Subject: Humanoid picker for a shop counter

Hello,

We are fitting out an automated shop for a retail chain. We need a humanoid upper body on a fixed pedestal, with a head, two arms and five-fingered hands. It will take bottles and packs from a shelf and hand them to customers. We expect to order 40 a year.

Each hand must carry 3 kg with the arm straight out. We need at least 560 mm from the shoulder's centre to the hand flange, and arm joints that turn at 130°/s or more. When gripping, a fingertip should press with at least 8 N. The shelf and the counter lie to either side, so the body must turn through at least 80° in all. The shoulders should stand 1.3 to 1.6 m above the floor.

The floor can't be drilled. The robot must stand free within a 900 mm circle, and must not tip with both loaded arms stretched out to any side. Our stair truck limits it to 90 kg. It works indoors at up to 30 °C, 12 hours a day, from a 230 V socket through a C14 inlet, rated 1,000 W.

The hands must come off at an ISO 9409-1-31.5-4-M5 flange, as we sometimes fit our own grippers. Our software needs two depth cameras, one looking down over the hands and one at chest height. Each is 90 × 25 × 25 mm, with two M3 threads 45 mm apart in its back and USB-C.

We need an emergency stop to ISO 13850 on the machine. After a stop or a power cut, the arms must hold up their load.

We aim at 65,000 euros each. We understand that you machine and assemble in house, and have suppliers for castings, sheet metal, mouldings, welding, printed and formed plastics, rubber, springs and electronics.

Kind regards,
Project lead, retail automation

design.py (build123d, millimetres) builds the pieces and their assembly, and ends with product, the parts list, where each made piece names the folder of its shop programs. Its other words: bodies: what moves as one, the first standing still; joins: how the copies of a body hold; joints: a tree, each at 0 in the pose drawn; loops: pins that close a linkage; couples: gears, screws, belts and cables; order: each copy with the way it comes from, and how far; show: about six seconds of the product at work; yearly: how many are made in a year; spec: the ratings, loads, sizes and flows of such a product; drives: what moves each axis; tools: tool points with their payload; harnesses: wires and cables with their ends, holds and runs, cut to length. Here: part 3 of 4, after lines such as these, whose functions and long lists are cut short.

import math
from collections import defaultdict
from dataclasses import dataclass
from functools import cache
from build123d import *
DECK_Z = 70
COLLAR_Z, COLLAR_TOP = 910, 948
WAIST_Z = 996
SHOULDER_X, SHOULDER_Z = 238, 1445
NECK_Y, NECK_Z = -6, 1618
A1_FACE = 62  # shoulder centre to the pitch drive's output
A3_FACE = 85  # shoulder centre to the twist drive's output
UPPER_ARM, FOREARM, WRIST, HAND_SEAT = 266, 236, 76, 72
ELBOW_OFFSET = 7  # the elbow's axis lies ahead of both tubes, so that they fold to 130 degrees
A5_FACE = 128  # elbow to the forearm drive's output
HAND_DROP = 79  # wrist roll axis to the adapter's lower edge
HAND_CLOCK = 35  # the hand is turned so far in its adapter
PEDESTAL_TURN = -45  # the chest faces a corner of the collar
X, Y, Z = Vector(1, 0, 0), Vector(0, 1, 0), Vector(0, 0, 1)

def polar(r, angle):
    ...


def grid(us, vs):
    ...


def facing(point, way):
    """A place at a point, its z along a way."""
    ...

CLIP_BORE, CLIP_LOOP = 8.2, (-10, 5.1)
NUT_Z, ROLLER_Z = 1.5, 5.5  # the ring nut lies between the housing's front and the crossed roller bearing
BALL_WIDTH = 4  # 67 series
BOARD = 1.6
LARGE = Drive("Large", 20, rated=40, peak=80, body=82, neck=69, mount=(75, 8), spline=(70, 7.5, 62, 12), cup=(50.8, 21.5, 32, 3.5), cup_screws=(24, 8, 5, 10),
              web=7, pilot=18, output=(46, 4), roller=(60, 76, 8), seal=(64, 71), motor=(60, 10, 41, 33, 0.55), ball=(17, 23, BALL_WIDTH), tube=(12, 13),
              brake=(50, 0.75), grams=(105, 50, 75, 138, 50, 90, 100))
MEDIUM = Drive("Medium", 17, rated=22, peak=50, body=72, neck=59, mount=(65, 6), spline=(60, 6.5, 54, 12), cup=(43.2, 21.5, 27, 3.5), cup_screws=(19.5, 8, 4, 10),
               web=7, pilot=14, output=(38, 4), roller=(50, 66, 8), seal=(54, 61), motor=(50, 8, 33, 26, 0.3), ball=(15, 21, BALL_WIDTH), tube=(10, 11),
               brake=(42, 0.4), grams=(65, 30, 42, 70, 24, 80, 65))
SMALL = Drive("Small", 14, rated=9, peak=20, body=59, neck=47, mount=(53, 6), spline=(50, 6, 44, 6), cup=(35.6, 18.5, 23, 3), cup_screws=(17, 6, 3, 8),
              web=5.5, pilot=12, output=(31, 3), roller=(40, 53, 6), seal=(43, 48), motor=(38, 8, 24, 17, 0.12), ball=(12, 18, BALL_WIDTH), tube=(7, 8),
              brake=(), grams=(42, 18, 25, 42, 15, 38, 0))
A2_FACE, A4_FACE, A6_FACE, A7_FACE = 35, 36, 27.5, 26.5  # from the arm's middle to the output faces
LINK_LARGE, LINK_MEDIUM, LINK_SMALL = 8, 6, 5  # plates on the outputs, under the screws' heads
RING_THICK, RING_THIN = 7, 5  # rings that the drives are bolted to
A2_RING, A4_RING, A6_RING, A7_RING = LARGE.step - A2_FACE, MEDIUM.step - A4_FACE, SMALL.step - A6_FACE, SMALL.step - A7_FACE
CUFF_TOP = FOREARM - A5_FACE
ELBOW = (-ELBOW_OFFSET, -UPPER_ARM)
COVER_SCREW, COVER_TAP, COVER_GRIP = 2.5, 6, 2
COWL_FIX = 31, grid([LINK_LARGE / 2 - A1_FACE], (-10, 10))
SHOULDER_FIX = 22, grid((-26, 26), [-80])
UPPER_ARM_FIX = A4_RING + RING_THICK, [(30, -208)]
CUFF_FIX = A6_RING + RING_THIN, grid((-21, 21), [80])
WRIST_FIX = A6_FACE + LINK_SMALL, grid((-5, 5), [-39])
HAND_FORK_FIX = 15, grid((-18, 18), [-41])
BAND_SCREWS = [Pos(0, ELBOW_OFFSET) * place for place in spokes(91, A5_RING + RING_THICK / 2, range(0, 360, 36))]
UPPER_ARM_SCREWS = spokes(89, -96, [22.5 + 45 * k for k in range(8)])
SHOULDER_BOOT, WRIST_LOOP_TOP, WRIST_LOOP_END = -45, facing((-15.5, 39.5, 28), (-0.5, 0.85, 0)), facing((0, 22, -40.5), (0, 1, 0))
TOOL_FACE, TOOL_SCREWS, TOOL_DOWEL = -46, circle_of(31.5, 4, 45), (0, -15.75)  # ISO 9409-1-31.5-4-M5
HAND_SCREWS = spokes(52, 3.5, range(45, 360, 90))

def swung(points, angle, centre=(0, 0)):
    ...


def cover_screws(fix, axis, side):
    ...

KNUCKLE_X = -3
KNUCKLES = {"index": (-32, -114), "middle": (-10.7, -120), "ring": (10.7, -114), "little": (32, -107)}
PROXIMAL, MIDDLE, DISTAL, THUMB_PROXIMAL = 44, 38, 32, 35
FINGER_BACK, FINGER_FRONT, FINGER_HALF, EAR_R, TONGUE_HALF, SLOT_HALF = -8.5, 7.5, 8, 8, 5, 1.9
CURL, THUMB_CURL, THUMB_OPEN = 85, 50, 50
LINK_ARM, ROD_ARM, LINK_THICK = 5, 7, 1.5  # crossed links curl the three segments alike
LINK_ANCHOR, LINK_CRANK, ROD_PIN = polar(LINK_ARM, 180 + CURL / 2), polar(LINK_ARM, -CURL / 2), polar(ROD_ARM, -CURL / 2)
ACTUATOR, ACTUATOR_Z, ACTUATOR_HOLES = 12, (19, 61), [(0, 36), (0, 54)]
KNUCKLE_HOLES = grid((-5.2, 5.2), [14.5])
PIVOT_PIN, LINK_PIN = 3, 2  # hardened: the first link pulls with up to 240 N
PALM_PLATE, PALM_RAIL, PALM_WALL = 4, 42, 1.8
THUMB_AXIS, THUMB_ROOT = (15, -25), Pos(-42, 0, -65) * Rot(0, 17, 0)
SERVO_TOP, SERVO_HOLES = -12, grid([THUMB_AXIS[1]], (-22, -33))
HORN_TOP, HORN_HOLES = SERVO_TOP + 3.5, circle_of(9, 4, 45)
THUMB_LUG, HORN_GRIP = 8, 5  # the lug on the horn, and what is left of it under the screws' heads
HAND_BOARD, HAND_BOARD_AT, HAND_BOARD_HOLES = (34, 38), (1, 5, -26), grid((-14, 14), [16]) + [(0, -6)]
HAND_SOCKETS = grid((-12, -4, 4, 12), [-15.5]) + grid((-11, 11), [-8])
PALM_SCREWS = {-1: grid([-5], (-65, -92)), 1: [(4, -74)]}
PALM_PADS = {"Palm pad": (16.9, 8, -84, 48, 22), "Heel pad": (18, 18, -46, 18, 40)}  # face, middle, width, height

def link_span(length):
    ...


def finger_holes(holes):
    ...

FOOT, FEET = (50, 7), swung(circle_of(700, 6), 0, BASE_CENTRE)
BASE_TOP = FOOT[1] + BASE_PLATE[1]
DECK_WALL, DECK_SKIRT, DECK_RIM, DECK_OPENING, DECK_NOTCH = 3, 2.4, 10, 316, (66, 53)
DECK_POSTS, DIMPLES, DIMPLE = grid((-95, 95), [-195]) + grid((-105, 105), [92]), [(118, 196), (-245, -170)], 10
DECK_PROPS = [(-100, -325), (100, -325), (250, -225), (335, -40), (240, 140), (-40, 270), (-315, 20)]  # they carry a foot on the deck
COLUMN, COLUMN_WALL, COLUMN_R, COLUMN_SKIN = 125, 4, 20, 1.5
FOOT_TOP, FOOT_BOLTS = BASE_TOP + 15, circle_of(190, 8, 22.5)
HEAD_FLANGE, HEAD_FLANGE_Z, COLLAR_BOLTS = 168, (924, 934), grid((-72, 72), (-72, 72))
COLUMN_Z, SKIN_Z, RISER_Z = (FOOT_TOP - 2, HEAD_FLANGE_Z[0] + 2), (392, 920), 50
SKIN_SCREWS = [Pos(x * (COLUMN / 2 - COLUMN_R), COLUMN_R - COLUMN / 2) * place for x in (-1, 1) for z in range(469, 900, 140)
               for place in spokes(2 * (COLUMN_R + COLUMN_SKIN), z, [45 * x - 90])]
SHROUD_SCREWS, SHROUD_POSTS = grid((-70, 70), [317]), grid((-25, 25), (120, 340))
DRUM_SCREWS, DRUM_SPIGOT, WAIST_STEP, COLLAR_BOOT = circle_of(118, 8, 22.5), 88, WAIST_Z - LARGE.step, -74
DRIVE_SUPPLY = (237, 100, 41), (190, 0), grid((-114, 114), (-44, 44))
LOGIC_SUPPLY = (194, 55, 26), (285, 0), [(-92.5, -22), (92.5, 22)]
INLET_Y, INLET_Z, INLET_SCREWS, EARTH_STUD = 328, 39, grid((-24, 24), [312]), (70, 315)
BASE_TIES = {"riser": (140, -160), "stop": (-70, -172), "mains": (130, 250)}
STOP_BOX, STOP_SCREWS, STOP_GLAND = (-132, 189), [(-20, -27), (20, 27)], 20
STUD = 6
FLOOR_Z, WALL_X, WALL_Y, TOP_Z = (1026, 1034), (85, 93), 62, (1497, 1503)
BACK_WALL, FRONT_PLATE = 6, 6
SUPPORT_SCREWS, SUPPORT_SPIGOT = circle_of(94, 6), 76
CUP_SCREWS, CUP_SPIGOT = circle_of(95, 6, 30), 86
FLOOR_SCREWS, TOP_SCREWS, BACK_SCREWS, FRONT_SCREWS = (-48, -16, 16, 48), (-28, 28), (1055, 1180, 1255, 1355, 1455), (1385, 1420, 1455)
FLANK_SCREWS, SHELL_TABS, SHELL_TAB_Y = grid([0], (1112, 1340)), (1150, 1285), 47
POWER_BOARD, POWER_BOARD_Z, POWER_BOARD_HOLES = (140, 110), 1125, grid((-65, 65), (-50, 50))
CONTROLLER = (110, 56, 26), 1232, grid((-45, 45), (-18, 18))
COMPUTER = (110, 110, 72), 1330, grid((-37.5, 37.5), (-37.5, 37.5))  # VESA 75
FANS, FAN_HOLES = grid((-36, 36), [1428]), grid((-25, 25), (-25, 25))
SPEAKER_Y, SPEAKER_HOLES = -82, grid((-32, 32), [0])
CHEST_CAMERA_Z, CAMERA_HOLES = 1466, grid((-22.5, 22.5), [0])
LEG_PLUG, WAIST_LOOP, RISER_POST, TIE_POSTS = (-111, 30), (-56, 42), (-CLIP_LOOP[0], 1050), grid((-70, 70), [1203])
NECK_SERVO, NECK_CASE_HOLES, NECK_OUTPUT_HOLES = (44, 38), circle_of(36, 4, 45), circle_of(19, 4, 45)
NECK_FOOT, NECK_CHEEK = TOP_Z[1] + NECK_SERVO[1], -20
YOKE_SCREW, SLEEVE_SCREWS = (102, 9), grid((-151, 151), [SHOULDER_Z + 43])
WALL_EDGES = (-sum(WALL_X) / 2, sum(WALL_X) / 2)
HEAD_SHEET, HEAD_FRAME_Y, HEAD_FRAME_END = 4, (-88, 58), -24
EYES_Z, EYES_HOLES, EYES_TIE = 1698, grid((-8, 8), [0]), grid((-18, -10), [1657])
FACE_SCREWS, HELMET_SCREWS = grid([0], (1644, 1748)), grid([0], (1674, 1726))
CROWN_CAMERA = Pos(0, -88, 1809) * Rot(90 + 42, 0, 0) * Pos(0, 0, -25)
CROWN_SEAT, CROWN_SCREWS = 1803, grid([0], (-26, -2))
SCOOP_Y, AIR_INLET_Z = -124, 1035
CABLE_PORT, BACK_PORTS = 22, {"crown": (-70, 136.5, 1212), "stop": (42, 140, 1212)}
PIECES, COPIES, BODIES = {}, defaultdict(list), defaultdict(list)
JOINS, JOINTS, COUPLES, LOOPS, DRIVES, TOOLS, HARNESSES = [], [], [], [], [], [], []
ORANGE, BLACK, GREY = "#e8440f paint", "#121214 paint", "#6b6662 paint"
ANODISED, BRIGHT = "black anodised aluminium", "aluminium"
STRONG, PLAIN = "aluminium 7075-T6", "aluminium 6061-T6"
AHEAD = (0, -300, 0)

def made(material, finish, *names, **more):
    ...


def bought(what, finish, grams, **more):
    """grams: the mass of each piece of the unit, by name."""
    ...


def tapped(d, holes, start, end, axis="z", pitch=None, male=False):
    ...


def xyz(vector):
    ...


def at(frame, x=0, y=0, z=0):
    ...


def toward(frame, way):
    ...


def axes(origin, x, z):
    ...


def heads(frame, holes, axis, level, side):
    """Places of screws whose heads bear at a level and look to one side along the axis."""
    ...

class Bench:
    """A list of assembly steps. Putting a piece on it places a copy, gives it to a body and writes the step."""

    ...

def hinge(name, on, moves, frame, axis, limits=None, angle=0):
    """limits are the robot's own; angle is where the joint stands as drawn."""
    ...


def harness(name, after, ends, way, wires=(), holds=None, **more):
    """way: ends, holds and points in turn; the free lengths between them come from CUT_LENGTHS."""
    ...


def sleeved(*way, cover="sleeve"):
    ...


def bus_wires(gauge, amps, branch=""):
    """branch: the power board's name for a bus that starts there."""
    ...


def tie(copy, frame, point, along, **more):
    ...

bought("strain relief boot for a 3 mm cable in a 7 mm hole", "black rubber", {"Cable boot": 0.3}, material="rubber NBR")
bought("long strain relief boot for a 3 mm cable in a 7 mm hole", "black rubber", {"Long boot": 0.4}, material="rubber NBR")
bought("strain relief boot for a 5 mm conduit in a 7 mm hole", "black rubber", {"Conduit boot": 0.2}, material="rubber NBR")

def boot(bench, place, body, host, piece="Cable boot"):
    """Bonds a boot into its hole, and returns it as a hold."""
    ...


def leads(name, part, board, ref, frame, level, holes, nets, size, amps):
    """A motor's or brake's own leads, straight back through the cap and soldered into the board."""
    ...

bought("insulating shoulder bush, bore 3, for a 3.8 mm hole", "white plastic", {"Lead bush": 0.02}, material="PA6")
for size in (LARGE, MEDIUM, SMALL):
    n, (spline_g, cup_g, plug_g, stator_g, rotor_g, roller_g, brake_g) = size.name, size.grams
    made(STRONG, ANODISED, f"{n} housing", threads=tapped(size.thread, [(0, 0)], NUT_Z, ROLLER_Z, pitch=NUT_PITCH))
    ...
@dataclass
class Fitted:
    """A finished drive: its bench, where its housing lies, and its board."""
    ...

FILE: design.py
def build_drive(s, joint, fixed, case, turning, output, speed=150):
    """fixed and turning: the frames of the housing and of the output flange; case and output: their bodies."""
    n, rotor, bench = s.name, f"{joint} rotor", Bench(f"{joint} drive")
    housing = bench.put(f"{n} housing", fixed, case, Z)

    def ball_bearing(z, travel):
        place = fixed * Pos(0, 0, z)
        return bench.together([(f"{n} ball bearing inner ring", place, rotor), (f"{n} ball bearing outer ring", place, case)], toward(fixed, Z), travel)

    front = ball_bearing(s.front_ball, 40)
    stator, magnets = bench.together([(f"{n} stator", fixed, case), (f"{n} magnet rotor", fixed, rotor)], toward(fixed, Z), 40)
    shaft = bench.put(f"{n} rotor shaft", fixed, rotor, Z, 50, press=front[0], glue=magnets)
    if s.brake:
        brake, disc = bench.together([(f"{n} brake body", fixed, case), (f"{n} brake disc", fixed, rotor)], toward(fixed, Z))
        JOINS.append([disc, shaft, "glue"])
    rear = ball_bearing(s.rear_ball, 15)
    bench.put(f"{n} wave washer", fixed * Pos(0, 0, s.rear_ball + BALL_WIDTH), case, Z, 10)
    cap = bench.put(f"{n} rear cap", fixed, case, Z, 15)
    for hole in s.lead_holes:
        bench.put("Lead bush", fixed * Pos(*hole, s.cap_back), case, Z, 6, glue=cap)
    if s.brake:
        bench.screws("Cap", 2, 6, heads(fixed, s.brake_holes, "z", s.cap_back, 1), case)
    bench.put(f"{n} circular spline", fixed, case, -Z, 40)
    bench.screws("Cap", 3, 12 if s.brake else 10, heads(fixed, s.spline_holes, "z", s.spline_z, -1), case)
    generator = bench.put(f"{n} wave generator", fixed, rotor, -Z, 40, glue=shaft)

    aside = Bench(f"{joint} output")
    flange = aside.put(f"{n} output flange", turning, output, Z)
    inner, outer = aside.together([(f"{n} roller bearing inner ring", fixed * Pos(0, 0, ROLLER_Z), output),
                                   (f"{n} roller bearing outer ring", fixed * Pos(0, 0, ROLLER_Z), case)], toward(fixed, -Z), 20)
    aside.put(f"{n} seal sleeve", fixed, output, -Z, 10, glue=flange)
    aside.put(f"{n} mouth ring", fixed, output, -Z, 5, glue=flange)
    aside.put("Dowel 3x8", turning * Pos(*s.dowel, -3.5), output, -Z, 10, press=flange)
    cup = aside.put(f"{n} flexspline", turning, output, Z, 15)
    aside.screws("Cap", *s.cup_screws[2:], heads(turning, s.cup_holes, "z", s.web + s.cup[3], 1), output)
    tube = aside.put(f"{n} wire tube", fixed, output, Z, 40, glue=flange)
    bench.mount(aside, toward(fixed, -Z), 80)

    nut = bench.put(f"{n} ring nut", fixed, case, -Z, 12)
    bench.put(f"{n} lip seal", fixed, case, -Z, 12, press=nut)
    bench.put(f"{n} motor encoder ring", fixed, rotor, Z, 10, glue=shaft)
    bench.put(f"{n} output encoder ring", fixed, output, Z, 10, glue=tube)
    board = bench.put(f"{n} drive board", fixed * Pos(0, 0, s.board_z), case, Z, 10)
    bench.screws("Cap", 2, 12, heads(fixed, s.posts, "z", s.board_z + BOARD, 1), case)

    JOINS.extend([[stator, housing, "glue"], [front[1], housing, "glue"], [rear[0], shaft, "press"], [inner, flange, "press"]])
    axis = next(j for j in JOINTS if j["name"] == joint)
    JOINTS.append({"name": rotor, "type": "hinge", "on": case, "moves": rotor, "at": at(fixed, 0, 0, s.stack_z), "axis": axis["axis"]})
    COUPLES.append({"follows": rotor, "drive": joint, "ratio": -100 if axis["on"] == case else 100, "between": [generator, cup], "unit": True})
    DRIVES.append({"joint": joint, "by": [stator, magnets], "rated": s.rated, "peak": s.peak, "speed": speed, "brake": bool(s.brake)})
    label = joint.replace(" ", "_")
    leads(f"{label} {n.lower()} motor leads", stator, board, "J3", fixed, s.winding_end, s.motor_leads, zip("UVW", ("red", "yellow", "black")),
          "AWG22 PTFE" if s.brake else "AWG24 PTFE", round(s.rated / 10, 1))
    if s.brake:
        leads(f"{label} brake leads", brake, board, "J4", fixed, s.back - 0.8, s.brake_leads, (("+48V", "red"), ("BRAKE", "blue")), "AWG28 PTFE", 0.13)
    return Fitted(s, bench, fixed, housing, board)


def bolt_output(bench, s, turning, body, grip):
    bench.screws("Cap", s.output[1], grip + (6 if s.brake else 5), heads(turning, s.output_holes, "z", -grip, -1), body)


for d, length in ((3, 8), (5, 10)):  # m6 in H7 is a light press, so they go in with retaining compound as well
    PIECES[f"Dowel {d}x{length}"] = {"bought": f"ISO2338 {d}x{length}"}


# ---------------------------------------------------------------- an arm, from the shoulder outward
ARM_AXES = ("shoulder pitch", "shoulder roll", "arm twist", "elbow", "forearm twist", "wrist pitch", "wrist roll")
ARM_RANGES = ((-170, 170), (-15, 150), (-160, 160), (0, 130), (-160, 160), (-80, 80), (-60, 60))
# Shoulder roll reaches -15 with the arm raised ahead; the controller stops a hanging arm at -3, short of flank and column.
ARM_POSE = {"right": (-3, 9, -6, 9, 0, -4, 0), "left": (-7.5, 13, 4, 9.5, 0, 1, 5)}
SIDES = {"right": -1, "left": 1}
HALVES = {"x": {"right": -1, "left": 1}, "y": {"front": -1, "rear": 1}}

made(STRONG, ANODISED, "Shoulder bracket", "Shoulder yoke", "Upper arm link", "Elbow yoke", "Forearm link", "Wrist link", "Tool flange")
made(PLAIN, BRIGHT, "Cover ring", "Wrist adapter")
made("PA12", BLACK, "Shoulder cowl")
made("PA12", ORANGE, "Forearm sleeve", *(f"{cover} cover {half}" for cover in ("Shoulder", "Hand fork") for half in HALVES["y"]),
     *(f"{cover} cover {half}" for cover in ("Upper arm", "Elbow", "Cuff", "Wrist") for half in HALVES["x"]))


def shoulder_frame(side):
    """The right shoulder is the left one turned half round."""
    return Pos(SIDES[side] * SHOULDER_X, 0, SHOULDER_Z) * Rot(0, 0, 90 - 90 * SIDES[side])


def build_shoulder_drive(side):
    sign, angle, root = SIDES[side], ARM_POSE[side][0], shoulder_frame(side)
    hinge(f"{side} {ARM_AXES[0]}", "torso", f"{side} shoulder", root, X * -sign, ARM_RANGES[0], angle)
    return build_drive(LARGE, f"{side} {ARM_AXES[0]}", root * axes(X * -A1_FACE, Z, -X), "torso",
                       root * Rot(-sign * angle, 0, 0) * axes(X * -A1_FACE, -Z, -X), f"{side} shoulder")


def build_arm(line, side, a1):
    """Returns the hand's frame, the wrist roll drive, and the cable's way between them."""
    sign, q = SIDES[side], ARM_POSE[side]
    joint = [f"{side} {name}" for name in ARM_AXES]
    b1, b2, b3, b4, b5, b6, b7 = (f"{side} {name}" for name in ("shoulder", "shoulder fork", "upper arm", "forearm", "cuff", "wrist", "hand"))
    f1 = shoulder_frame(side) * Rot(-sign * q[0], 0, 0)
    f2 = f1 * Rot(0, -q[1], 0)
    f3 = f2 * Rot(0, 0, q[2] + 90 - 90 * sign)
    elbow = f3 * Pos(0, *ELBOW)
    f4 = elbow * Rot(-q[3], 0, 0)
    f5 = f4 * Pos(0, ELBOW_OFFSET, -FOREARM) * Rot(0, 0, q[4])
    f6 = f5 * Rot(-q[5], 0, 0)
    wrist = f6 * Pos(0, 0, -WRIST)
    f7 = wrist * Rot(0, -sign * q[6], 0)
    hand = f7 * Pos(0, 0, -HAND_DROP) * Rot(0, 0, HAND_CLOCK)
    for k, (on, moves, frame, axis) in enumerate(((b1, b2, f2, -Y), (b2, b3, f3 * Pos(0, 0, -A3_FACE), Z), (b3, b4, f4, -X), (b4, b5, f5 * Pos(0, 0, CUFF_TOP), Z),
                                                  (b5, b6, f6, -X), (b6, b7, f7, Y * -sign)), 1):
        hinge(joint[k], on, moves, frame, axis, ARM_RANGES[k], q[k])
    out1, out2, out3 = f1 * axes(X * -A1_FACE, -Z, -X), f2 * axes(Y * -A2_FACE, -X, Y), f2 * axes(Z * -A3_FACE, -Y, -Z)
    out4, out5 = f4 * axes(X * -A4_FACE, Y, X), f5 * Pos(0, 0, CUFF_TOP)
    out6, out7 = f6 * axes(X * -A6_FACE, Y, X), f7 * axes(Y * A7_FACE, X, -Y)
    a2 = build_drive(LARGE, joint[1], f1 * axes(Y * -A2_FACE, X, Y), b1, out2, b2)
    a3 = build_drive(MEDIUM, joint[2], f3 * axes(Z * -A3_FACE, Y, -Z), b3, out3, b2)  # hangs by its output, and turns with the upper arm
    a4 = build_drive(MEDIUM, joint[3], elbow * axes(X * -A4_FACE, -Z, X), b3, out4, b4)
    a5 = build_drive(SMALL, joint[4], f4 * Pos(0, ELBOW_OFFSET, -A5_FACE), b4, out5, b5)
    a6 = build_drive(SMALL, joint[5], f5 * axes(X * -A6_FACE, -Z, X), b5, out6, b6)
    a7 = build_drive(SMALL, joint[6], wrist * axes(Y * A7_FACE, -Z, -Y), b6, out7, b7)

    def seat(bench, drive, body, grip, then=None):
        bench.mount(drive.bench, toward(drive.frame, -Z), 60)
        drive.bolt(bench, body, grip, then)

    def link(piece, frame, body, size, turning, grip):
        name, = line.together([(piece, frame, body)], toward(turning, -Z), 8)
        bolt_output(line, size, turning, body, grip)
        return name

    def covers(name, frame, body, fix, axis, bench=line):
        along, travel, then = (X, 48, AHEAD if bench is line else None) if axis == "x" else (Y, 70, None)
        halves = [bench.put(f"{name} cover {half}", frame, body, along * way, travel, then) for half, way in HALVES[axis].items()]
        if fix:
            bench.screws("Cap", COVER_SCREW, 6, [frame * place for way in (-1, 1) for place in cover_screws(fix, axis, way)], body, 30, then)
        return halves[0]

    bracket = link("Shoulder bracket", f1, b1, LARGE, out1, LINK_LARGE)
    shoulder_boot = boot(line, f1 * facing((SHOULDER_BOOT, A2_RING + RING_THICK, 0), Y), b1, bracket, "Long boot")
    seat(line, a2, b1, RING_THICK)
    for turn in (0, 180):
        line.put("Shoulder cowl", f1 * Rot(turn, 0, 0), b1, Z, 50)
    line.screws("Cap", COVER_SCREW, 6, [f1 * place for way in (-1, 1) for place in cover_screws(COWL_FIX, "z", way)], b1, 12)
    a3.bench.put("Cover ring", f3, b3, Z, 20, glue=a3.housing)
    yoke = a3.bench.put("Shoulder yoke", f2, b2, Z, 10)
    bolt_output(a3.bench, MEDIUM, out3, b2, 10)
    upper = a3.bench.put("Upper arm link", f3, b3, -Z, 50)
    for way in (-1, 1):  # these screws come in from either side of the link's rails
        holes = [hole for hole in MEDIUM.mount_holes if way * hole[1] > 0]
        a3.bench.screws("Cap", 3, RING_THIN + 5, heads(a3.frame, holes, "z", MEDIUM.step + RING_THIN, 1), b3, then=toward(a3.frame, Y * way * 60))
    seat(a3.bench, a4, b3, RING_THICK)
    covers("Upper arm", f3, b3, UPPER_ARM_FIX, "x", a3.bench)
    a3.bench.screws("Button", COVER_SCREW, 8, [f3 * place for place in UPPER_ARM_SCREWS], b3)
    line.mount(a3.bench, toward(out2, -Z), 20)
    bolt_output(line, LARGE, out2, b2, LINK_LARGE)
    crook = a5.bench.put("Elbow yoke", f4, b4, Z, 35)
    a5.bolt(a5.bench, b4, RING_THICK)
    line.mount(a5.bench, toward(out4, -Z), 20)
    bolt_output(line, MEDIUM, out4, b4, LINK_MEDIUM)
    covers("Elbow", f4, b4, None, "x")
    line.put("Forearm sleeve", f4 * Pos(0, ELBOW_OFFSET), b4, -Z, 60)
    line.screws("Button", COVER_SCREW, 8, [f4 * place for place in BAND_SCREWS], b4)
    forearm = link("Forearm link", f5, b5, SMALL, out5, LINK_SMALL)
    seat(line, a6, b5, RING_THIN, AHEAD)
    cuff_boot = boot(line, f5 * WRIST_LOOP_TOP, b5, covers("Cuff", f5, b5, CUFF_FIX, "x"), "Conduit boot")
    link("Wrist link", f6, b6, SMALL, out6, LINK_SMALL)
    seat(line, a7, b6, RING_THIN)
    wrist_boot = boot(line, f6 * WRIST_LOOP_END, b6, covers("Wrist", f6, b6, WRIST_FIX, "x"), "Conduit boot")
    flange = link("Tool flange", f7, b7, SMALL, out7, LINK_SMALL)
    line.put("Dowel 5x10", f7 * Pos(*TOOL_DOWEL, TOOL_FACE - 4), b7, -Z, 10, press=flange)
    line.put("Wrist adapter", hand, b7, -Z, 10)
    line.screws("Cap", 5, 12, heads(f7, TOOL_SCREWS, "z", TOOL_FACE - 4, -1), b7)

    def chain(name, first, second, way, hold, gauge, amps, refs=("J2", "J1"), start="a"):
        """The next length of the bus. Its start is plugged in on that drive's bench; it is threaded bare, and its other housing goes on afterwards."""
        ends = {end: drive.plug(ref, after=drive.board) if end == start else drive.plug(ref, fitted_in_place=True) for end, drive, ref in zip("ab", (first, second), refs)}
        harness(f"{side} {name} bus", "@" + second.bench.name, ends, way if isinstance(way, tuple) else ["a", *way, "b"], bus_wires(gauge, amps), hold)

    chain("shoulder", a1, a2, [*a1.tube(), at(f1, -53, 0, 0), at(f1, -47, 4, 0), "t", at(f1, -42, 30, -3), at(f1, -36, 43, -9), at(f1, -22, 45, -14)],
          {"t": shoulder_boot}, 22, 4.2)
    chain("fork", a2, a3, [*a2.tube(), at(f2, 0, -44, -3), at(f2, 0, -48, -12), at(f2, 0, -46, -30), "t", at(f2, 0, -41, -56), at(f2, 0, -25, -59), at(f2, 0, -6, -63),
                           at(f2, 0, 0, -74), *a3.tube()[::-1]], {"t": tie(yoke, f2, (0, -45.5, -45), -Z)}, 22, 3.5, ("J2", "J2"), "b")
    chain("upper arm", a3, a4, [at(f3, 14, -15, -165), at(f3, 17, -12, -178), at(f3, 17, 1, -192), "t", at(f3, 20, 4, -222), at(elbow, 27, 11, 32), at(elbow, 39, 12, 30), at(elbow, 41, 13, 18)],
          {"t": tie(upper, f3, (15.6, 3, -203), -Z)}, 22, 2.8, ("J1", "J1"))
    chain("elbow", a4, a5, [*a4.tube(), at(f4, -43, 0, -3), at(f4, -44.5, 0, -11), at(f4, -42.5, 0, -24), "t", at(f4, -40, 0, -47), at(f4, -29, 1, -54), at(f4, -22, 12, -62), at(f4, -13, 19, -66)],
          {"t": tie(crook, f4, (-42.5, 0, -33), -Z)}, 24, 1.8)
    chain("forearm", a5, a6, [*a5.tube(), at(f5, 0, 0, 92), at(f5, 12, 0, 73), at(f5, 18, 0, 58), "t", at(f5, 17.5, 0, 30), "n", *a6.over_edge(194)],
          {"t": tie(forearm, f5, (17.5, 0, 44), -Z), "n": a6.taped(194)}, 24, 1.5, ("J2", "J2"))
    out, back = f5 * WRIST_LOOP_TOP, f6 * WRIST_LOOP_END
    chain("wrist", a6, a7, (["a", *a6.over_edge(160)[::-1], "m", at(f5, 18, 10, 27), at(f5, 18, 22, 26), at(f5, 13, 28, 24), at(f5, 3, 28, 26), at(f5, -7, 29, 28), "t"],
                            sleeved("t", at(out, 0, 0, 25), at(f5, -32, 82, 14), at(f5, -26, 88, -14), at(back, 0, 0, 40), "u", cover="conduit 3"),
                            ["u", at(f6, 0, -4, -42), at(f6, 0, -12, -45), at(f6, 1, -17, -49), "n", *a7.over_edge(163), "b"]),
          {"m": a6.taped(168), "t": cuff_boot, "u": wrist_boot, "n": a7.taped(174)}, 24, 1.2, ("J1", "J1"))

    covers("Shoulder", f2, b2, SHOULDER_FIX, "y")
    covers("Hand fork", f7, b7, HAND_FORK_FIX, "y")
    return hand, a7, [*a7.tube(), at(f7, 0, 32, -3), at(f7, 0, 33, -10), at(f7, 0, 31, -26), at(f7, 0, 27, -35), at(f7, 0, 10, -38), at(f7, 0, 2, -42), at(f7, 0, 0, -52)]


# ---------------------------------------------------------------- a hand
THUMB_SWING, THUMB_POSE = (25, 115), {"right": 55, "left": 115}
FINGER_PADS = {"Long pad": (12.5, 23, 2, -22), "Short pad": (12.5, 15, 2, -18), "Tip pad": (11, 18, 4.5, -19)}  # width, height, corner, middle

made(STRONG, ANODISED, "Knuckle", "Palm frame right", "Palm frame left")
made("PA12", ORANGE, "Finger proximal", "Finger middle", "Fingertip", "Thumb proximal", "Thumb base", *(f"{name} {side}" for name in ("Hand back", "Palm cover") for side in SIDES))
made("PA12", GREY, "Hand insert right", "Hand insert left")
made("stainless steel 304", "stainless steel", "Long link", "Short link", "Thumb link")
made("rubber NBR", "#55524f rubber", *FINGER_PADS, *PALM_PADS)
made("FR4", "green", "Hand board")
FINGER_DRIVE = "micro linear servo actuator 12 V, coreless motor, planetary 16 to 1, self-locking lead screw, 10 mm stroke, 180 N, 17 mm/s"
bought(FINGER_DRIVE, "dark grey paint", {"Finger actuator case": 22}, material="aluminium", threads=tapped(2, ACTUATOR_HOLES, 0, 3.6, "x"))
bought(FINGER_DRIVE, "stainless steel", {"Finger actuator rod": 3}, material="stainless steel 304")
THUMB_DRIVE = "micro servo actuator 12 V, coreless motor, self-locking worm gear, 1 N m, output flange with four M2"
bought(THUMB_DRIVE, "black plastic", {"Thumb servo case": 22}, material="aluminium", threads=tapped(2, SERVO_HOLES, KNUCKLE_X, KNUCKLE_X + 5, "x"))
bought(THUMB_DRIVE, "bright steel", {"Thumb servo shaft": 4}, material="steel", threads=tapped(2, HORN_HOLES, HORN_TOP, HORN_TOP - 3))
for d, length, grams in ((LINK_PIN, 10, 0.25), (LINK_PIN, 16, 0.39), (PIVOT_PIN, 16, 0.89)):
    bought(f"hardened dowel pin {d} m6 x {length}, steel, ISO 8734", "ground steel", {f"Dowel {d}x{length}": grams}, material="hardened steel, 60 HRC")


def stroke(curl):
    """The rod's travel. Its 180 N press the fingertip with 10 N from 40 degrees of curl on, where it grips, and with 5 N when it is straight."""
    return polar(ROD_ARM, curl - CURL / 2)[1] - ROD_PIN[1]


def build_digit(bench, name, root, on, holder, segments, opened, curl):
    """Pins a finger or thumb to its holder. segments: (piece, length, pad, link). Returns the end of the actuator's leads."""
    sideways = toward(root, Y)
    frames, bodies, parts = [root * Rot(0, opened, 0)], [on], [holder]
    for _, length, _, _ in segments[:-1]:
        frames.append(frames[-1] * Pos(0, 0, -length))

    def pin(d, length, frame, point, k):
        bench.put(f"Dowel {d}x{length}", frame * facing((point[0], -length / 2, point[1]), Y), bodies[k], Z, 20, glue=parts[k])

    def loop(first, second, frame, point, **more):
        LOOPS.append({"between": [first, second], "at": at(frame, point[0], 0, point[1]), "axis": sideways, **more})

    case, rod = bench.together([("Finger actuator case", root, on), ("Finger actuator rod", root, f"{name} rod")], toward(root, X), 20)
    for k, ((piece, length, pad, link), frame) in enumerate(zip(segments, frames), 1):
        bodies.append(f"{name} {k}")
        parts.append(bench.put(piece, frame, bodies[k], -Z, 25))
        hinge(f"{name} joint {k}", bodies[k - 1], bodies[k], frame, -Y, (0, curl))
        if k == 1:
            pin(LINK_PIN, 10, root, ROD_PIN, k)
            loop(f"{name} rod", bodies[k], root, ROD_PIN, type="slot", along=toward(root, X))
        else:
            pin(LINK_PIN, 10, frame, LINK_CRANK, k)
            loop(f"{name} link {k - 1}", bodies[k], frame, LINK_CRANK)
        pin(PIVOT_PIN, 16, frame, (0, 0), k - 1)
        if link:
            u, v = link_span(length)
            bench.together([(link, frame * axes((LINK_ANCHOR[0], 0.2 if k == 2 else -0.2 - LINK_THICK, LINK_ANCHOR[1]), (u, 0, v), Y), f"{name} link {k}")], toward(frame, -Z), 60)
            pin(LINK_PIN, 16, frame, LINK_ANCHOR, k - 1)
            hinge(f"{name} link {k}", bodies[k - 1], f"{name} link {k}", frame * Pos(LINK_ANCHOR[0], 0, LINK_ANCHOR[1]), -Y)
        bench.put(pad, frame * axes((FINGER_FRONT, 0, FINGER_PADS[pad][3]), Y, X), bodies[k], Z, 5, glue=parts[k])
    JOINTS.append({"name": f"{name} rod", "type": "slide", "on": on, "moves": f"{name} rod", "at": at(root, ACTUATOR / 2, 0, ACTUATOR_Z[0]), "axis": toward(root, Z), "range": [0, stroke(curl)]})
    DRIVES.append({"joint": f"{name} rod", "by": [case, rod], "rated": 180, "peak": 300, "speed": 17, "brake": True})
    return {"on": case, "by": "lead", "at": at(root, ACTUATOR, 0, ACTUATOR_Z[1] - 12), "out": toward(root, X), "row": sideways, "pitch": 1}

def build_hand(line, side, hand, wrist_drive, cable_way):
    palm, body, bench = -SIDES[side], f"{side} hand", Bench(f"{side} hand")
    spot = lambda x, y, z: at(hand, palm * x, y, z)
    from_back = lambda holes, sunk=0: heads(hand, holes, "x", palm * (KNUCKLE_X - PALM_PLATE + sunk), -palm)
    frame = bench.put(f"Palm frame {side}", hand, body, Z)
    ends = []
    for finger, (y, z) in KNUCKLES.items():
        root, aside = hand * Pos(palm * KNUCKLE_X, y, z) * Rot(0, 0, 90 - 90 * palm), Bench(f"{side} {finger}")
        ends.append(build_digit(aside, aside.name, root, body, aside.put("Knuckle", root, body, X), (
            ("Finger proximal", PROXIMAL, "Long pad", "Long link"), ("Finger middle", MIDDLE, "Short pad", "Short link"), ("Fingertip", DISTAL, "Tip pad", None)), 0, CURL))
        bench.mount(aside, toward(root, X), 30)
    bench.screws("Cap", 2, 8, from_back(finger_holes(KNUCKLE_HOLES)), body)
    bench.screws("Cap", 2, 6, from_back(finger_holes(ACTUATOR_HOLES), 1), body)

    thumb, axis = f"{side} thumb", hand * Pos(palm * THUMB_AXIS[0], THUMB_AXIS[1])
    swing, aside = axis * Rot(0, 0, 90 + palm * THUMB_POSE[side]), Bench(thumb)
    servo = bench.together([("Thumb servo case", axis * Rot(0, 0, 90 - 90 * palm) * Pos(-THUMB_AXIS[0], -THUMB_AXIS[1]), body), ("Thumb servo shaft", swing, thumb)], toward(hand, X * palm))
    bench.screws("Cap", 2, 8, from_back(SERVO_HOLES), body)
    hinge(f"{thumb} swing", body, thumb, axis * Pos(0, 0, SERVO_TOP), Z * palm, THUMB_SWING, THUMB_POSE[side])
    DRIVES.append({"joint": f"{thumb} swing", "by": servo, "rated": 1, "peak": 1.5, "speed": 150, "brake": True})
    root = swing * THUMB_ROOT
    thumb_end = build_digit(aside, thumb, root, thumb, aside.put("Thumb base", root, thumb, X), (
        ("Thumb proximal", THUMB_PROXIMAL, "Short pad", "Thumb link"), ("Fingertip", DISTAL, "Tip pad", None)), THUMB_OPEN, THUMB_CURL)
    aside.screws("Cap", 2, 6, heads(root, ACTUATOR_HOLES, "x", -3, -1), thumb)

    seat = hand * axes((palm * HAND_BOARD_AT[0], *HAND_BOARD_AT[1:]), Y * palm, X * palm)
    board = bench.put("Hand board", seat, body, Z, 25)
    bench.screws("Cap", 2, 6, heads(seat, HAND_BOARD_HOLES, "z", BOARD, 1), body)
    back = bench.put(f"Hand back {side}", hand, body, X * -palm)
    bench.put(f"Hand insert {side}", hand, body, X * -palm, 10, glue=back)
    cover = bench.put(f"Palm cover {side}", hand, body, X * palm)
    for half in (-1, 1):
        bench.screws("Cap", 2, 4, [place for way in (-1, 1) for place in heads(hand, [(palm * x, z) for x, z in PALM_SCREWS[half]], "y", way * (PALM_RAIL + 1.2), way)], body)
    for pad, (face, y, z, _, _) in PALM_PADS.items():
        bench.put(pad, hand * axes((palm * face, y, z), Y, X * palm), body, Z, 5, glue=cover)
    bench.mount(aside, toward(swing, -X), 40)
    bench.screws("Cap", 2, 8, heads(swing, HORN_HOLES, "z", HORN_TOP + HORN_GRIP, 1), thumb)
    line.mount(bench, toward(hand, -Z), 30)
    line.screws("Flat", 2.5, 8, [hand * place for place in HAND_SCREWS], body)
    TOOLS.append({"on": frame, "at": spot(20, 0, -75), "payload_kg": 3})

    def servo_lead(name, end, ref, way, after=board):
        wires = [[net, f"a.{k}", f"b.{k}", f"AWG30 silicone {colour}", amps] for k, (net, colour, amps) in enumerate(((f"+12V_{ref[1]}", "red", 0.5), ("GND", "black", 0.5), ("DATA", "white", 0.01)), 1)]
        harness(f"{side} {name} lead", after, {"a": end, "b": {"board": board, "ref": ref, "keyed": "any socket will do: each actuator has its address"}}, ["a", *way, "b"], wires)

    for (finger, (y, z)), end, ref, (u, _) in zip(KNUCKLES.items(), ends, ("J2", "J3", "J4", "J5")[::palm], HAND_SOCKETS):
        servo_lead(finger, end, ref, [spot(12.5, y, z + 54), spot(12, (y + u + HAND_BOARD_AT[1]) / 2, -50), spot(12, u + HAND_BOARD_AT[1], -44)])
    near, far = ("J6", "J7")[::palm]
    servo_lead("thumb", thumb_end, near, [at(root, 17, 0, 42), at(swing, -12, 0, -39), at(swing, 0, 0, -41), spot(12, -12, -39), spot(12.5, -7, -34)], None)
    servo_lead("thumb swing", {"on": servo[0], "by": "lead", "at": spot(11, THUMB_AXIS[1] + 6, -24), "out": toward(hand, Y), "row": toward(hand, Z), "pitch": 1}, far, [spot(12, -5, -25), spot(13, 9, -29)])
    harness(f"{side} hand bus", None, {"a": wrist_drive.plug("J2", fitted_in_place=True), "b": {"board": board, "ref": "J1", "after": board}},
            ["a", *cable_way, spot(4, 0, 15), spot(6, 3, 3), "b"], bus_wires(24, 0.8))


# ---------------------------------------------------------------- pedestal, torso and head
PEDESTAL = Rot(0, 0, PEDESTAL_TURN)

made("mild steel S235", "black paint", "Base plate")
made("galvanised steel DX51D", "zinc steel", "Inlet bracket")
made("ABS", GREY, "Deck")
made(PLAIN, BRIGHT, "Foot flange", "Column tube", "Head flange", "Floor plate", "Side wall", "Back wall", "Front plate", "Top plate", "Drive cup")
made(STRONG, BRIGHT, "Neck bracket")
made(PLAIN, "#7d7f86 paint", "Collar")
made(PLAIN, ANODISED, "Waist drum", "Torso support")
made("aluminium 5052-H32", ORANGE, "Column skin")
made("aluminium 5052-H32", BRIGHT, "Head frame")
made("PA12", GREY, "Shroud front", "Shroud rear", "Shroud crown")
made("PA12", ORANGE, "Chest upper", "Chest lower", "Back upper", "Back lower")
made("PA12", BLACK, "Flank right", "Flank left", "Yoke front", "Yoke rear", "Face shell", "Helmet", "Camera bracket")
made("resin", "#3b3438 paint", "Round insert", "Drop insert")
made("resin", "chrome", "Visor")
made("foam", "black foam", "Air filter")
made("FR4", "green", "Power board")
bought("enclosed fanless power supply 230 V to 48 V 750 W, with remote off", "aluminium", {"Drive supply": 1400}, material="aluminium")
bought("enclosed fanless power supply 230 V to 24 V 200 W", "aluminium", {"Logic supply": 470}, material="aluminium")
bought("mains entry module, C14 with two-pole switch and fuse, 250 V 10 A, snap-in", "black plastic", {"Mains inlet": 25}, material="PA6")
STOP_STATION = "emergency stop station 68 x 68, 40 mm head, 2 NC, with two cable glands"
bought(STOP_STATION, "black plastic", {"Stop box": 100}, material="PC")
bought(STOP_STATION, "#f2d21c plastic", {"Stop lid": 40}, material="PC")
bought(STOP_STATION, "#c8201a plastic", {"Stop button": 30}, material="PC")
bought("self-adhesive cable tie mount 19 x 19", "black plastic", {"Tie mount": 1}, material="PA6")
bought("open grommet for a 22 mm hole", "black rubber", {"Port grommet": 1}, material="rubber NBR")
bought("serrated lock washer DIN 6798 A 4.3, under the earth lug", "zinc steel", {"Earth lock washer": 0.2}, material="spring steel")
bought("P-clip for an 8 mm bundle, M4", "black plastic", {"Cable clip": 1}, material="PA6")
bought("embedded GPU computer 24 V 75 W, with its own fan", "dark grey paint", {"Computer": 870}, material="aluminium", threads=tapped(4, COMPUTER[2], 0, 8))
bought("real-time motion controller 24 V 10 W, Ethernet, three CAN FD ports", "dark grey paint", {"Controller": 220}, material="aluminium", threads=tapped(4, CONTROLLER[2], 0, 8))
bought("axial fan 60 x 60 x 25, 24 V 2 W, 38 m3/h", "black plastic", {"Fan": 55}, material="PBT-GF30")
bought("USB loudspeaker and microphone module 5 V 3 W", "black plastic", {"Speakerphone": 70}, material="ABS", threads=tapped(3, SPEAKER_HOLES, 0, 7))
DEPTH_CAMERA = "stereo depth camera 90 x 25 x 25, USB-C, 5 V 3.5 W"
bought(DEPTH_CAMERA, "aluminium", {"Depth camera": 66}, material="aluminium", threads=tapped(3, CAMERA_HOLES, 0, 7))
bought(DEPTH_CAMERA, "black plastic", {"Camera glass": 6}, material="glass")
bought("stereo colour camera module, 60 mm base, USB, 5 V 2 W", "black plastic", {"Stereo camera": 40}, material="aluminium", threads=tapped(3, EYES_HOLES, 0, 7))
bought("blanking plug with pull loop, for a 60 A blade socket", "black plastic", {"Leg plug": 90}, material="PA6", threads=tapped(5, [LEG_PLUG], FLOOR_Z[0], FLOOR_Z[0] - 10))
bought("dust cap for a data plug", "#8a8480 plastic", {"Dust cap": 12}, material="ABS")
NECK_DRIVE = "servo actuator 44 x 38, 24 V, brushless motor, planetary 36 to 1, two encoders, CAN, 2 N m"
bought(NECK_DRIVE, "black anodised aluminium", {"Neck servo case": 165}, material="aluminium", threads=tapped(3, NECK_CASE_HOLES, 0, 7))
bought(NECK_DRIVE, "bright steel", {"Neck servo output": 25}, material="steel", threads=tapped(3, NECK_OUTPUT_HOLES, NECK_SERVO[1], NECK_SERVO[1] - 7))
PIECES["Rubber foot"] = {"bought": "FOOT {}x{}".format(*FOOT)}


def standoffs(bench, d, length, places, body):
    piece = f"Standoff M{d}x{length}"
    bought(f"male-female hexagon standoff M{d} x {length} + {STUD}, brass", "nickel", {piece: round(0.022 * d * d * length, 1)}, material="brass",
           threads=tapped(d, [(0, 0)], 0, -STUD, male=True) + tapped(d, [(0, 0)], length, length - 2.5 * d))
    return bench.together([(piece, place, body) for place in places], toward(places[0], Z), 3 * length)


def inserts(bench, d, length, places, body, host):
    piece = f"Insert M{d:g}x{length}"
    PIECES[piece] = {"bought": f"INSERT M{d:g}x{length}"}
    JOINS.extend([name, host, "press"] for name in bench.together([(piece, place, body) for place in places], toward(places[0], Z), length + 2))


def terminals(copy, by, frame, point, out, pitch, names):
    """A row of terminals along the frame's y."""
    x, y, z = point
    return {"on": copy, "by": by, "at": at(frame, *point), "out": toward(frame, out), "pins": {name: at(frame, x, y + pitch * (k - (len(names) - 1) / 2), z) for k, name in enumerate(names)}}


def socket(copy, by, frame, point, out=Z, row=X):
    return {"on": copy, "by": by, "at": at(frame, *point), "out": toward(frame, out), "row": toward(frame, row)}


def build_pedestal(line):
    """Returns the waist drive, and the ends and holds that the harnesses from the torso meet."""
    on_top = lambda holes, z: heads(PEDESTAL, holes, "z", z, 1)
    under = Bench("base")
    plate = under.put("Base plate", PEDESTAL, "pedestal", Z)
    for place in on_top(FEET, FOOT[1]):
        under.put("Rubber foot", place, "pedestal", -Z, 5, glue=plate)
    line.mount(under, Z, 20)
    seats = {}
    for piece, (size, middle, holes) in (("Drive supply", DRIVE_SUPPLY), ("Logic supply", LOGIC_SUPPLY)):
        seat = PEDESTAL * Pos(*middle, BASE_TOP) * Rot(0, 0, 90)
        seats[piece] = line.put(piece, seat, "pedestal", Z), seat, size[0] / 2
        line.screws("Cap", 4, 10, heads(seat, holes, "z", 3, 1), "pedestal")
    bracket = line.put("Inlet bracket", PEDESTAL, "pedestal", Z)
    line.screws("Cap", 4, 8, on_top(INLET_SCREWS, BASE_TOP + 1.5), "pedestal")
    stud = line.put("Earth lock washer", *on_top([EARTH_STUD], BASE_TOP), "pedestal", Z)
    line.screws("Cap", 4, 8, on_top([EARTH_STUD], BASE_TOP + 0.5), "pedestal")
    panel_face = PEDESTAL * axes((0, INLET_Y, INLET_Z), X, Y)
    inlet = line.put("Mains inlet", panel_face, "pedestal", Z, snap=bracket)
    holds = {name: tie(line.put("Tie mount", PEDESTAL * Pos(*place, BASE_TOP), "pedestal", Z, 5, glue=plate), PEDESTAL, (*place, BASE_TOP + 9), X) for name, place in BASE_TIES.items()}

    column = Bench("column")
    foot = column.put("Foot flange", PEDESTAL, "pedestal", Z)
    column.put("Head flange", PEDESTAL, "pedestal", Z, 10, weld=column.put("Column tube", PEDESTAL, "pedestal", Z, 10, weld=foot))  # TIG fillets all round
    line.mount(column, Z, 20)
    line.put("Port grommet", PEDESTAL * facing((0, COLUMN_WALL - COLUMN / 2, RISER_Z), -Y), "pedestal", Z, 12, glue="Column tube-1")
    for x, y in FOOT_BOLTS:
        line.screws("Cap", 10, 25, on_top([(x, y)], FOOT_TOP), "pedestal", sunk=20, then=toward(PEDESTAL, (4 * x, 4 * y, 100)))
    stop_posts, height = swung(STOP_SCREWS, 0, STOP_BOX), DECK_Z - DECK_WALL - BASE_TOP
    standoffs(line, 4, height - DIMPLE, on_top(DIMPLES, BASE_TOP), "pedestal")
    open_base = standoffs(line, 4, height, on_top(DECK_POSTS + DECK_PROPS + stop_posts, BASE_TOP), "pedestal")[-1]
    line.put("Deck", PEDESTAL, "pedestal", Z, COLLAR_TOP)
    line.screws("Button", 4, 10, on_top(DECK_POSTS, DECK_Z) + on_top(DIMPLES, DECK_Z - DIMPLE), "pedestal")
    for turn in (0, 180):
        half = PEDESTAL * Rot(0, 0, turn)
        line.put("Column skin", half, "pedestal", -Y, 80)
        line.screws("Button", 3, 6, [half * place for place in SKIN_SCREWS], "pedestal")
        line.put("Shroud crown", half, "pedestal", -Y, 80)
    rear = Bench("shroud")
    inserts(rear, 4, 6, heads(PEDESTAL, SHROUD_SCREWS, "y", 0, -1), "pedestal", rear.put("Shroud rear", PEDESTAL, "pedestal", Y))
    line.mount(rear, toward(PEDESTAL, Y), 120)
    line.screws("Cap", 4, 8, heads(PEDESTAL, SHROUD_POSTS, "y", COLUMN / 2 + 4, 1), "pedestal", 50)
    line.put("Shroud front", PEDESTAL, "pedestal", -Y, 120)
    line.screws("Cap", 4, 10, heads(PEDESTAL, SHROUD_SCREWS, "y", -4, -1), "pedestal", 100)
    station = PEDESTAL * Pos(*STOP_BOX, DECK_Z)
    box, *_ = line.together([(f"Stop {part}", station, "pedestal") for part in ("box", "lid", "button")], Z)
    line.screws("Cap", 4, 14, on_top(stop_posts, DECK_Z + 4), "pedestal", 50)

    collar_boot = boot(line, PEDESTAL * Pos(0, COLLAR_BOOT, COLLAR_TOP), "pedestal", line.put("Collar", PEDESTAL, "pedestal", Z, 40))
    line.screws("Cap", 8, 25, on_top(COLLAR_BOLTS, COLLAR_TOP), "pedestal")
    hinge("waist", "pedestal", "torso", Pos(0, 0, WAIST_Z), Z, (-45, 45))  # as far as the outside cables allow
    turning = axes((0, 0, WAIST_Z), -X, -Z)
    waist = build_drive(LARGE, "waist", PEDESTAL * axes((0, 0, WAIST_Z), Y, -Z), "pedestal", turning, "torso", speed=90)
    waist.bench.put("Waist drum", PEDESTAL, "pedestal", -Z, 90)
    waist.bolt(waist.bench, "pedestal", RING_THICK)
    line.mount(waist.bench, Z, 50)
    line.screws("Cap", 4, 12, on_top(DRUM_SCREWS, WAIST_STEP), "pedestal")
    line.put("Torso support", Pos(), "torso", Z, 10)
    bolt_output(line, LARGE, turning, "torso", LINK_LARGE)

    def row(piece, end, by, pitch, names):
        copy, seat, half = seats[piece]
        return terminals(copy, by, seat, (end * half, 0, 12), X * end, pitch, names)

    spot, cores = lambda *point: at(PEDESTAL, *point), {"L": "brown", "PE": "green-yellow", "N": "blue"}
    # The receptacles on the inlet are fully insulated, and of the size that takes two wires.
    harness("mains", open_base, {"inlet": terminals(inlet, "spade 4.8", panel_face * Rot(0, 0, 90), (0, 0, -22), -Z, 12, list(cores)), "drive": row("Drive supply", 1, "ferrule", 8, list(cores)),
                                 "logic": row("Logic supply", 1, "ferrule", 8, list(cores)), "earth": socket(stud, "ring M4", PEDESTAL, (*EARTH_STUD, BASE_TOP + 0.5), -Y, Z)},
            (sleeved("inlet", spot(10, 265, 36), spot(70, 250, 27), "t"), ["earth", spot(80, 268, 24), "t"], sleeved("t", spot(180, 230, 27), spot(190, 170, 29), "drive"),
             sleeved("t", spot(225, 228, 27), spot(283, 160, 29), "logic")),
            [[net, f"inlet.{net}", f"{end}.{net}", f"1 mm2 {cores[net]}", amps] for end, amps in (("drive", 3.6), ("logic", 1)) for net in "LN"]
            + [["PE", *ends, f"1 mm2 {cores['PE']}"] for ends in (("inlet.PE", "earth.1"), ("earth.1", "drive.PE"), ("inlet.PE", "logic.PE"))], {"t": holds["mains"]})
    supply, seat, half = seats["Drive supply"]
    gland = lambda point, out: socket(box, "lead", station, point, out)  # the cores go on to screw terminals inside
    harness("supply stop", open_base, {"a": socket(supply, "JST XH 2", seat, (-half, 30, 12), -X, Y), "b": gland((0, 0, -12), -Z)},
            ["a", spot(150, -140, 35), spot(100, -150, 45), spot(0, -172, 30), "t", spot(-150, -150, 24), spot(-225, -40, 22), spot(-235, 110, 22), spot(-190, 190, 22), spot(-145, 192, 28), "b"],
            holds={"t": holds["stop"]}, cables=[stop_cable("REMOTE", "REMOTE_RETURN", 0.01)])
    return waist, {"drive": {**row("Drive supply", -1, "ferrule", 12, "+-"), "after": open_base}, "logic": {**row("Logic supply", -1, "ferrule", 8, "+-"), "after": open_base},
                   "tie": {**holds["riser"], "after": open_base}, "stop": gland((0, 52, 13.5), Y), "boot": collar_boot}


def stop_cable(out, back, amps):
    return {"kind": "2x0.34 robot cable", "d": 6, "from": "a", "to": "b", "cores": [[out, "1", "1", "brown", amps], [back, "2", "2", "white", amps]]}


def on_back_wall(x, z, lift=0):
    return axes((x, WALL_Y - lift, z), X, -Y)


def neck_servo(bench, joint, frame, case, output, limits):
    hinge(joint, case, output, frame * Pos(0, 0, NECK_SERVO[1] - 4), Z, limits)
    pair = bench.together([("Neck servo case", frame, case), ("Neck servo output", frame, output)], toward(frame, Z), 10)
    DRIVES.append({"joint": joint, "by": pair, "rated": 2, "peak": 5, "speed": 90, "brake": False})
    return pair[0]


def depth_camera(bench, frame, body):
    return bench.together([("Depth camera", frame, body), ("Camera glass", frame, body)], toward(frame, Z), 10)[0]


def build_torso(line):
    """Returns the two shoulder pitch drives, and the holds for the cables from below and from outside."""
    here, frame = Pos(), Bench("torso frame")
    holds = {"waist": boot(frame, facing((*WAIST_LOOP, FLOOR_Z[0]), -Z), "torso", frame.put("Floor plate", here, "torso", Z))}
    for turn in (180, 0):
        frame.put("Side wall", Rot(0, 0, turn), "torso", Z, 10)
    frame.screws("Cap", 4, 16, heads(here, grid(WALL_EDGES, FLOOR_SCREWS), "z", FLOOR_Z[0], -1), "torso")
    frame.put("Back wall", here, "torso", Y, 10)
    frame.screws("Cap", 4, 14, heads(here, grid(WALL_EDGES, BACK_SCREWS), "y", WALL_Y + BACK_WALL, 1), "torso")
    standoffs(frame, 4, 55, [on_back_wall(*RISER_POST)], "torso")
    clip = on_back_wall(*RISER_POST, 55)
    holds["riser"] = {"by": frame.put("Cable clip", clip, "torso", Z), "at": at(clip, CLIP_LOOP[0], 0, CLIP_LOOP[1]), "along": xyz(Z)}
    frame.screws("Cap", 4, 10, [clip * Pos(0, 0, 2)], "torso")
    speaker = Pos(0, SPEAKER_Y, FLOOR_Z[1])
    frame.put("Speakerphone", speaker, "torso", Z, 10)
    frame.screws("Cap", 3, 14, heads(speaker, SPEAKER_HOLES, "z", FLOOR_Z[0] - FLOOR_Z[1], -1), "torso")
    line.mount(frame, Z, 20)
    line.screws("Cap", 5, 16, heads(here, SUPPORT_SCREWS, "z", FLOOR_Z[1], 1), "torso")
    plug = line.put("Leg plug", here, "torso", -X, 40)
    line.screws("Cap", 5, 16, heads(here, [LEG_PLUG], "z", FLOOR_Z[1], 1), "torso")
    line.put("Dust cap", axes((LEG_PLUG[0] - 23, 52, 1003), (0, 44, -34), -X), "torso", Z, 10, glue=plug)

    drives = {}
    for side, sign in SIDES.items():
        drive = drives[side] = build_shoulder_drive(side)
        drive.bench.put("Drive cup", drive.frame, "torso", Z, 50)
        drive.bolt(drive.bench, "torso", RING_THICK)
        line.mount(drive.bench, X * sign, 20)
        line.screws("Cap", 4, 16, heads(here, swung(CUP_SCREWS, 0, (0, SHOULDER_Z)), "x", sign * WALL_X[0], -sign), "torso")
    for piece, (_, z, holes) in (("Computer", COMPUTER), ("Controller", CONTROLLER)):
        line.put(piece, on_back_wall(0, z), "torso", Z)
        line.screws("Cap", 4, 12, heads(on_back_wall(0, z), holes, "z", -BACK_WALL, -1), "torso")
    for x, z in FANS:
        line.put("Fan", on_back_wall(x, z), "torso", Z)
        line.screws("Cap", 4, 30, heads(on_back_wall(x, z), FAN_HOLES, "z", 25, 1), "torso")
    for name, (x, z), post in zip(BACK_PORTS, TIE_POSTS, standoffs(line, 4, 25, heads(here, TIE_POSTS, "y", WALL_Y + BACK_WALL, 1), "torso")):
        holds[name] = tie(post, here, (x, WALL_Y + 16, z + 7.2), Y)
    standoffs(line, 3, 10, heads(on_back_wall(0, POWER_BOARD_Z), POWER_BOARD_HOLES, "z", 0, 1), "torso")
    line.put("Power board", on_back_wall(0, POWER_BOARD_Z, 10), "torso", Z)
    line.screws("Cap", 3, 6, heads(on_back_wall(0, POWER_BOARD_Z, 10), POWER_BOARD_HOLES, "z", BOARD, 1), "torso")

    top = Bench("neck")
    top.put("Top plate", here, "torso", Z)
    neck_servo(top, "neck yaw", YAW_SEAT, "torso", "neck", (-80, 80))
    top.screws("Cap", 3, 12, heads(YAW_SEAT, NECK_CASE_HOLES, "z", TOP_Z[0] - TOP_Z[1], -1), "torso")
    line.mount(top, Z, 20)
    line.screws("Button", 4, 12, heads(here, grid(WALL_EDGES, TOP_SCREWS), "z", TOP_Z[1], 1), "torso")
    front = Bench("chest camera")
    depth_camera(front, CHEST_CAMERA, "torso")
    standoffs(front, 3, 40, heads(CHEST_CAMERA, CAMERA_HOLES, "z", 0, -1), "torso")
    front.put("Front plate", here, "torso", Y, 10)
    front.screws("Cap", 3, 12, heads(CHEST_CAMERA, CAMERA_HOLES, "z", -40 - FRONT_PLATE, -1), "torso")
    line.mount(front, -Y, 20)
    line.screws("Cap", 4, 14, heads(here, grid(WALL_EDGES, FRONT_SCREWS), "y", -WALL_Y - FRONT_PLATE, -1), "torso")
    return drives, holds


YAW_SEAT, PITCH_SEAT = Pos(0, NECK_Y, TOP_Z[1]), axes((NECK_CHEEK, NECK_Y, NECK_Z), Y, X)
CHEST_CAMERA, EYES = axes((0, -WALL_Y - FRONT_PLATE - 40, CHEST_CAMERA_Z), X, -Y), axes((0, HEAD_FRAME_Y[0], EYES_Z), X, -Y)


def build_head(line):
    here = Pos()
    line.put("Neck bracket", Pos(0, NECK_Y, NECK_Z), "neck", Z, 10)
    line.screws("Cap", 3, 10, heads(YAW_SEAT, NECK_OUTPUT_HOLES, "z", NECK_SERVO[1] + 5, 1), "neck")
    neck_servo(line, "neck pitch", PITCH_SEAT, "neck", "head", (-35, 35))
    line.screws("Cap", 3, 10, heads(PITCH_SEAT, NECK_CASE_HOLES, "z", -5, -1), "neck")
    face, front = Bench("face"), HEAD_FRAME_Y[0]
    inserts(face, 3, 6, heads(here, FACE_SCREWS, "y", front, 1), "head", face.put("Face shell", here, "head", -Y))
    line.put("Head frame", here, "head", X, 60)
    line.screws("Cap", 3, 10, heads(PITCH_SEAT, NECK_OUTPUT_HOLES, "z", NECK_SERVO[1] + HEAD_SHEET, 1), "head")
    line.put("Stereo camera", EYES, "head", Z, 10)
    line.screws("Cap", 3, 10, heads(EYES, EYES_HOLES, "z", -HEAD_SHEET, -1), "head")

    rear = Bench("yoke")
    inserts(rear, 2.5, 4, heads(here, SLEEVE_SCREWS, "y", 0, -1), "torso", rear.put("Yoke rear", here, "torso", Y))
    line.mount(rear, Y, 120)
    line.put("Yoke front", here, "torso", -Y, 150)
    line.screws("Cap", 3, 8, heads(here, grid(*((-v, v) for v in YOKE_SCREW)), "z", TOP_Z[1] + 3, 1), "torso", 10)
    line.screws("Cap", 2.5, 8, heads(here, SLEEVE_SCREWS, "y", -4, -1), "torso", 30)

    face.put("Visor", here, "head", -Y, 60, glue="Face shell-1")
    line.mount(face, -Y, 130)
    line.screws("Cap", 3, 10, heads(here, FACE_SCREWS, "y", front + HEAD_SHEET, 1), "head")
    helmet = Bench("helmet")
    inserts(helmet, 3, 6, heads(here, CROWN_SCREWS, "z", CROWN_SEAT, 1), "head", helmet.put("Helmet", here, "head", Y))
    helmet.put("Camera bracket", here, "head", Z, 10)
    helmet.screws("Button", 3, 10, heads(here, CROWN_SCREWS, "z", CROWN_SEAT + 4, 1), "head")
    line.mount(helmet, Y, 150)
    line.screws("Cap", 3, 8, heads(here, HELMET_SCREWS, "y", HEAD_FRAME_Y[1] + 4, 1), "head", 30)
    depth_camera(line, CROWN_CAMERA, "head")
    line.screws("Cap", 3, 8, heads(CROWN_CAMERA, CAMERA_HOLES, "z", -3, -1), "head")


def close_torso(line):
    here = Pos()
    for name, way in (("Back", 1), ("Chest", -1)):
        shell = Bench(name.lower())
        lower = shell.put(f"{name} lower", here, "torso", Z)
        upper = shell.put(f"{name} upper", here, "torso", Z, 10, glue=lower)
        if way < 0:
            shell.put("Round insert", here, "torso", -Y, 10, glue=upper)
            shell.put("Drop insert", here, "torso", -Y, 10, glue=lower)
            shell.put("Air filter", axes((0, SCOOP_Y, AIR_INLET_Z), X, Y), "torso", Z, 10, glue=lower)
        else:
            for port in BACK_PORTS.values():
                shell.put("Port grommet", facing(port, Y), "torso", Z, 12, glue=lower)
        line.mount(shell, Y * way, 150)
        line.screws("Cap", 3, 10, [place for x in (-1, 1) for place in heads(here, grid([way * SHELL_TAB_Y], SHELL_TABS), "x", x * (WALL_X[1] + 4), x)], "torso")
    for side, sign in SIDES.items():
        line.put(f"Flank {side}", here, "torso", X * sign, 85)
        line.screws("Cap", 3, 10, heads(here, FLANK_SCREWS, "x", sign * (WALL_X[1] + 4), sign), "torso", 75)
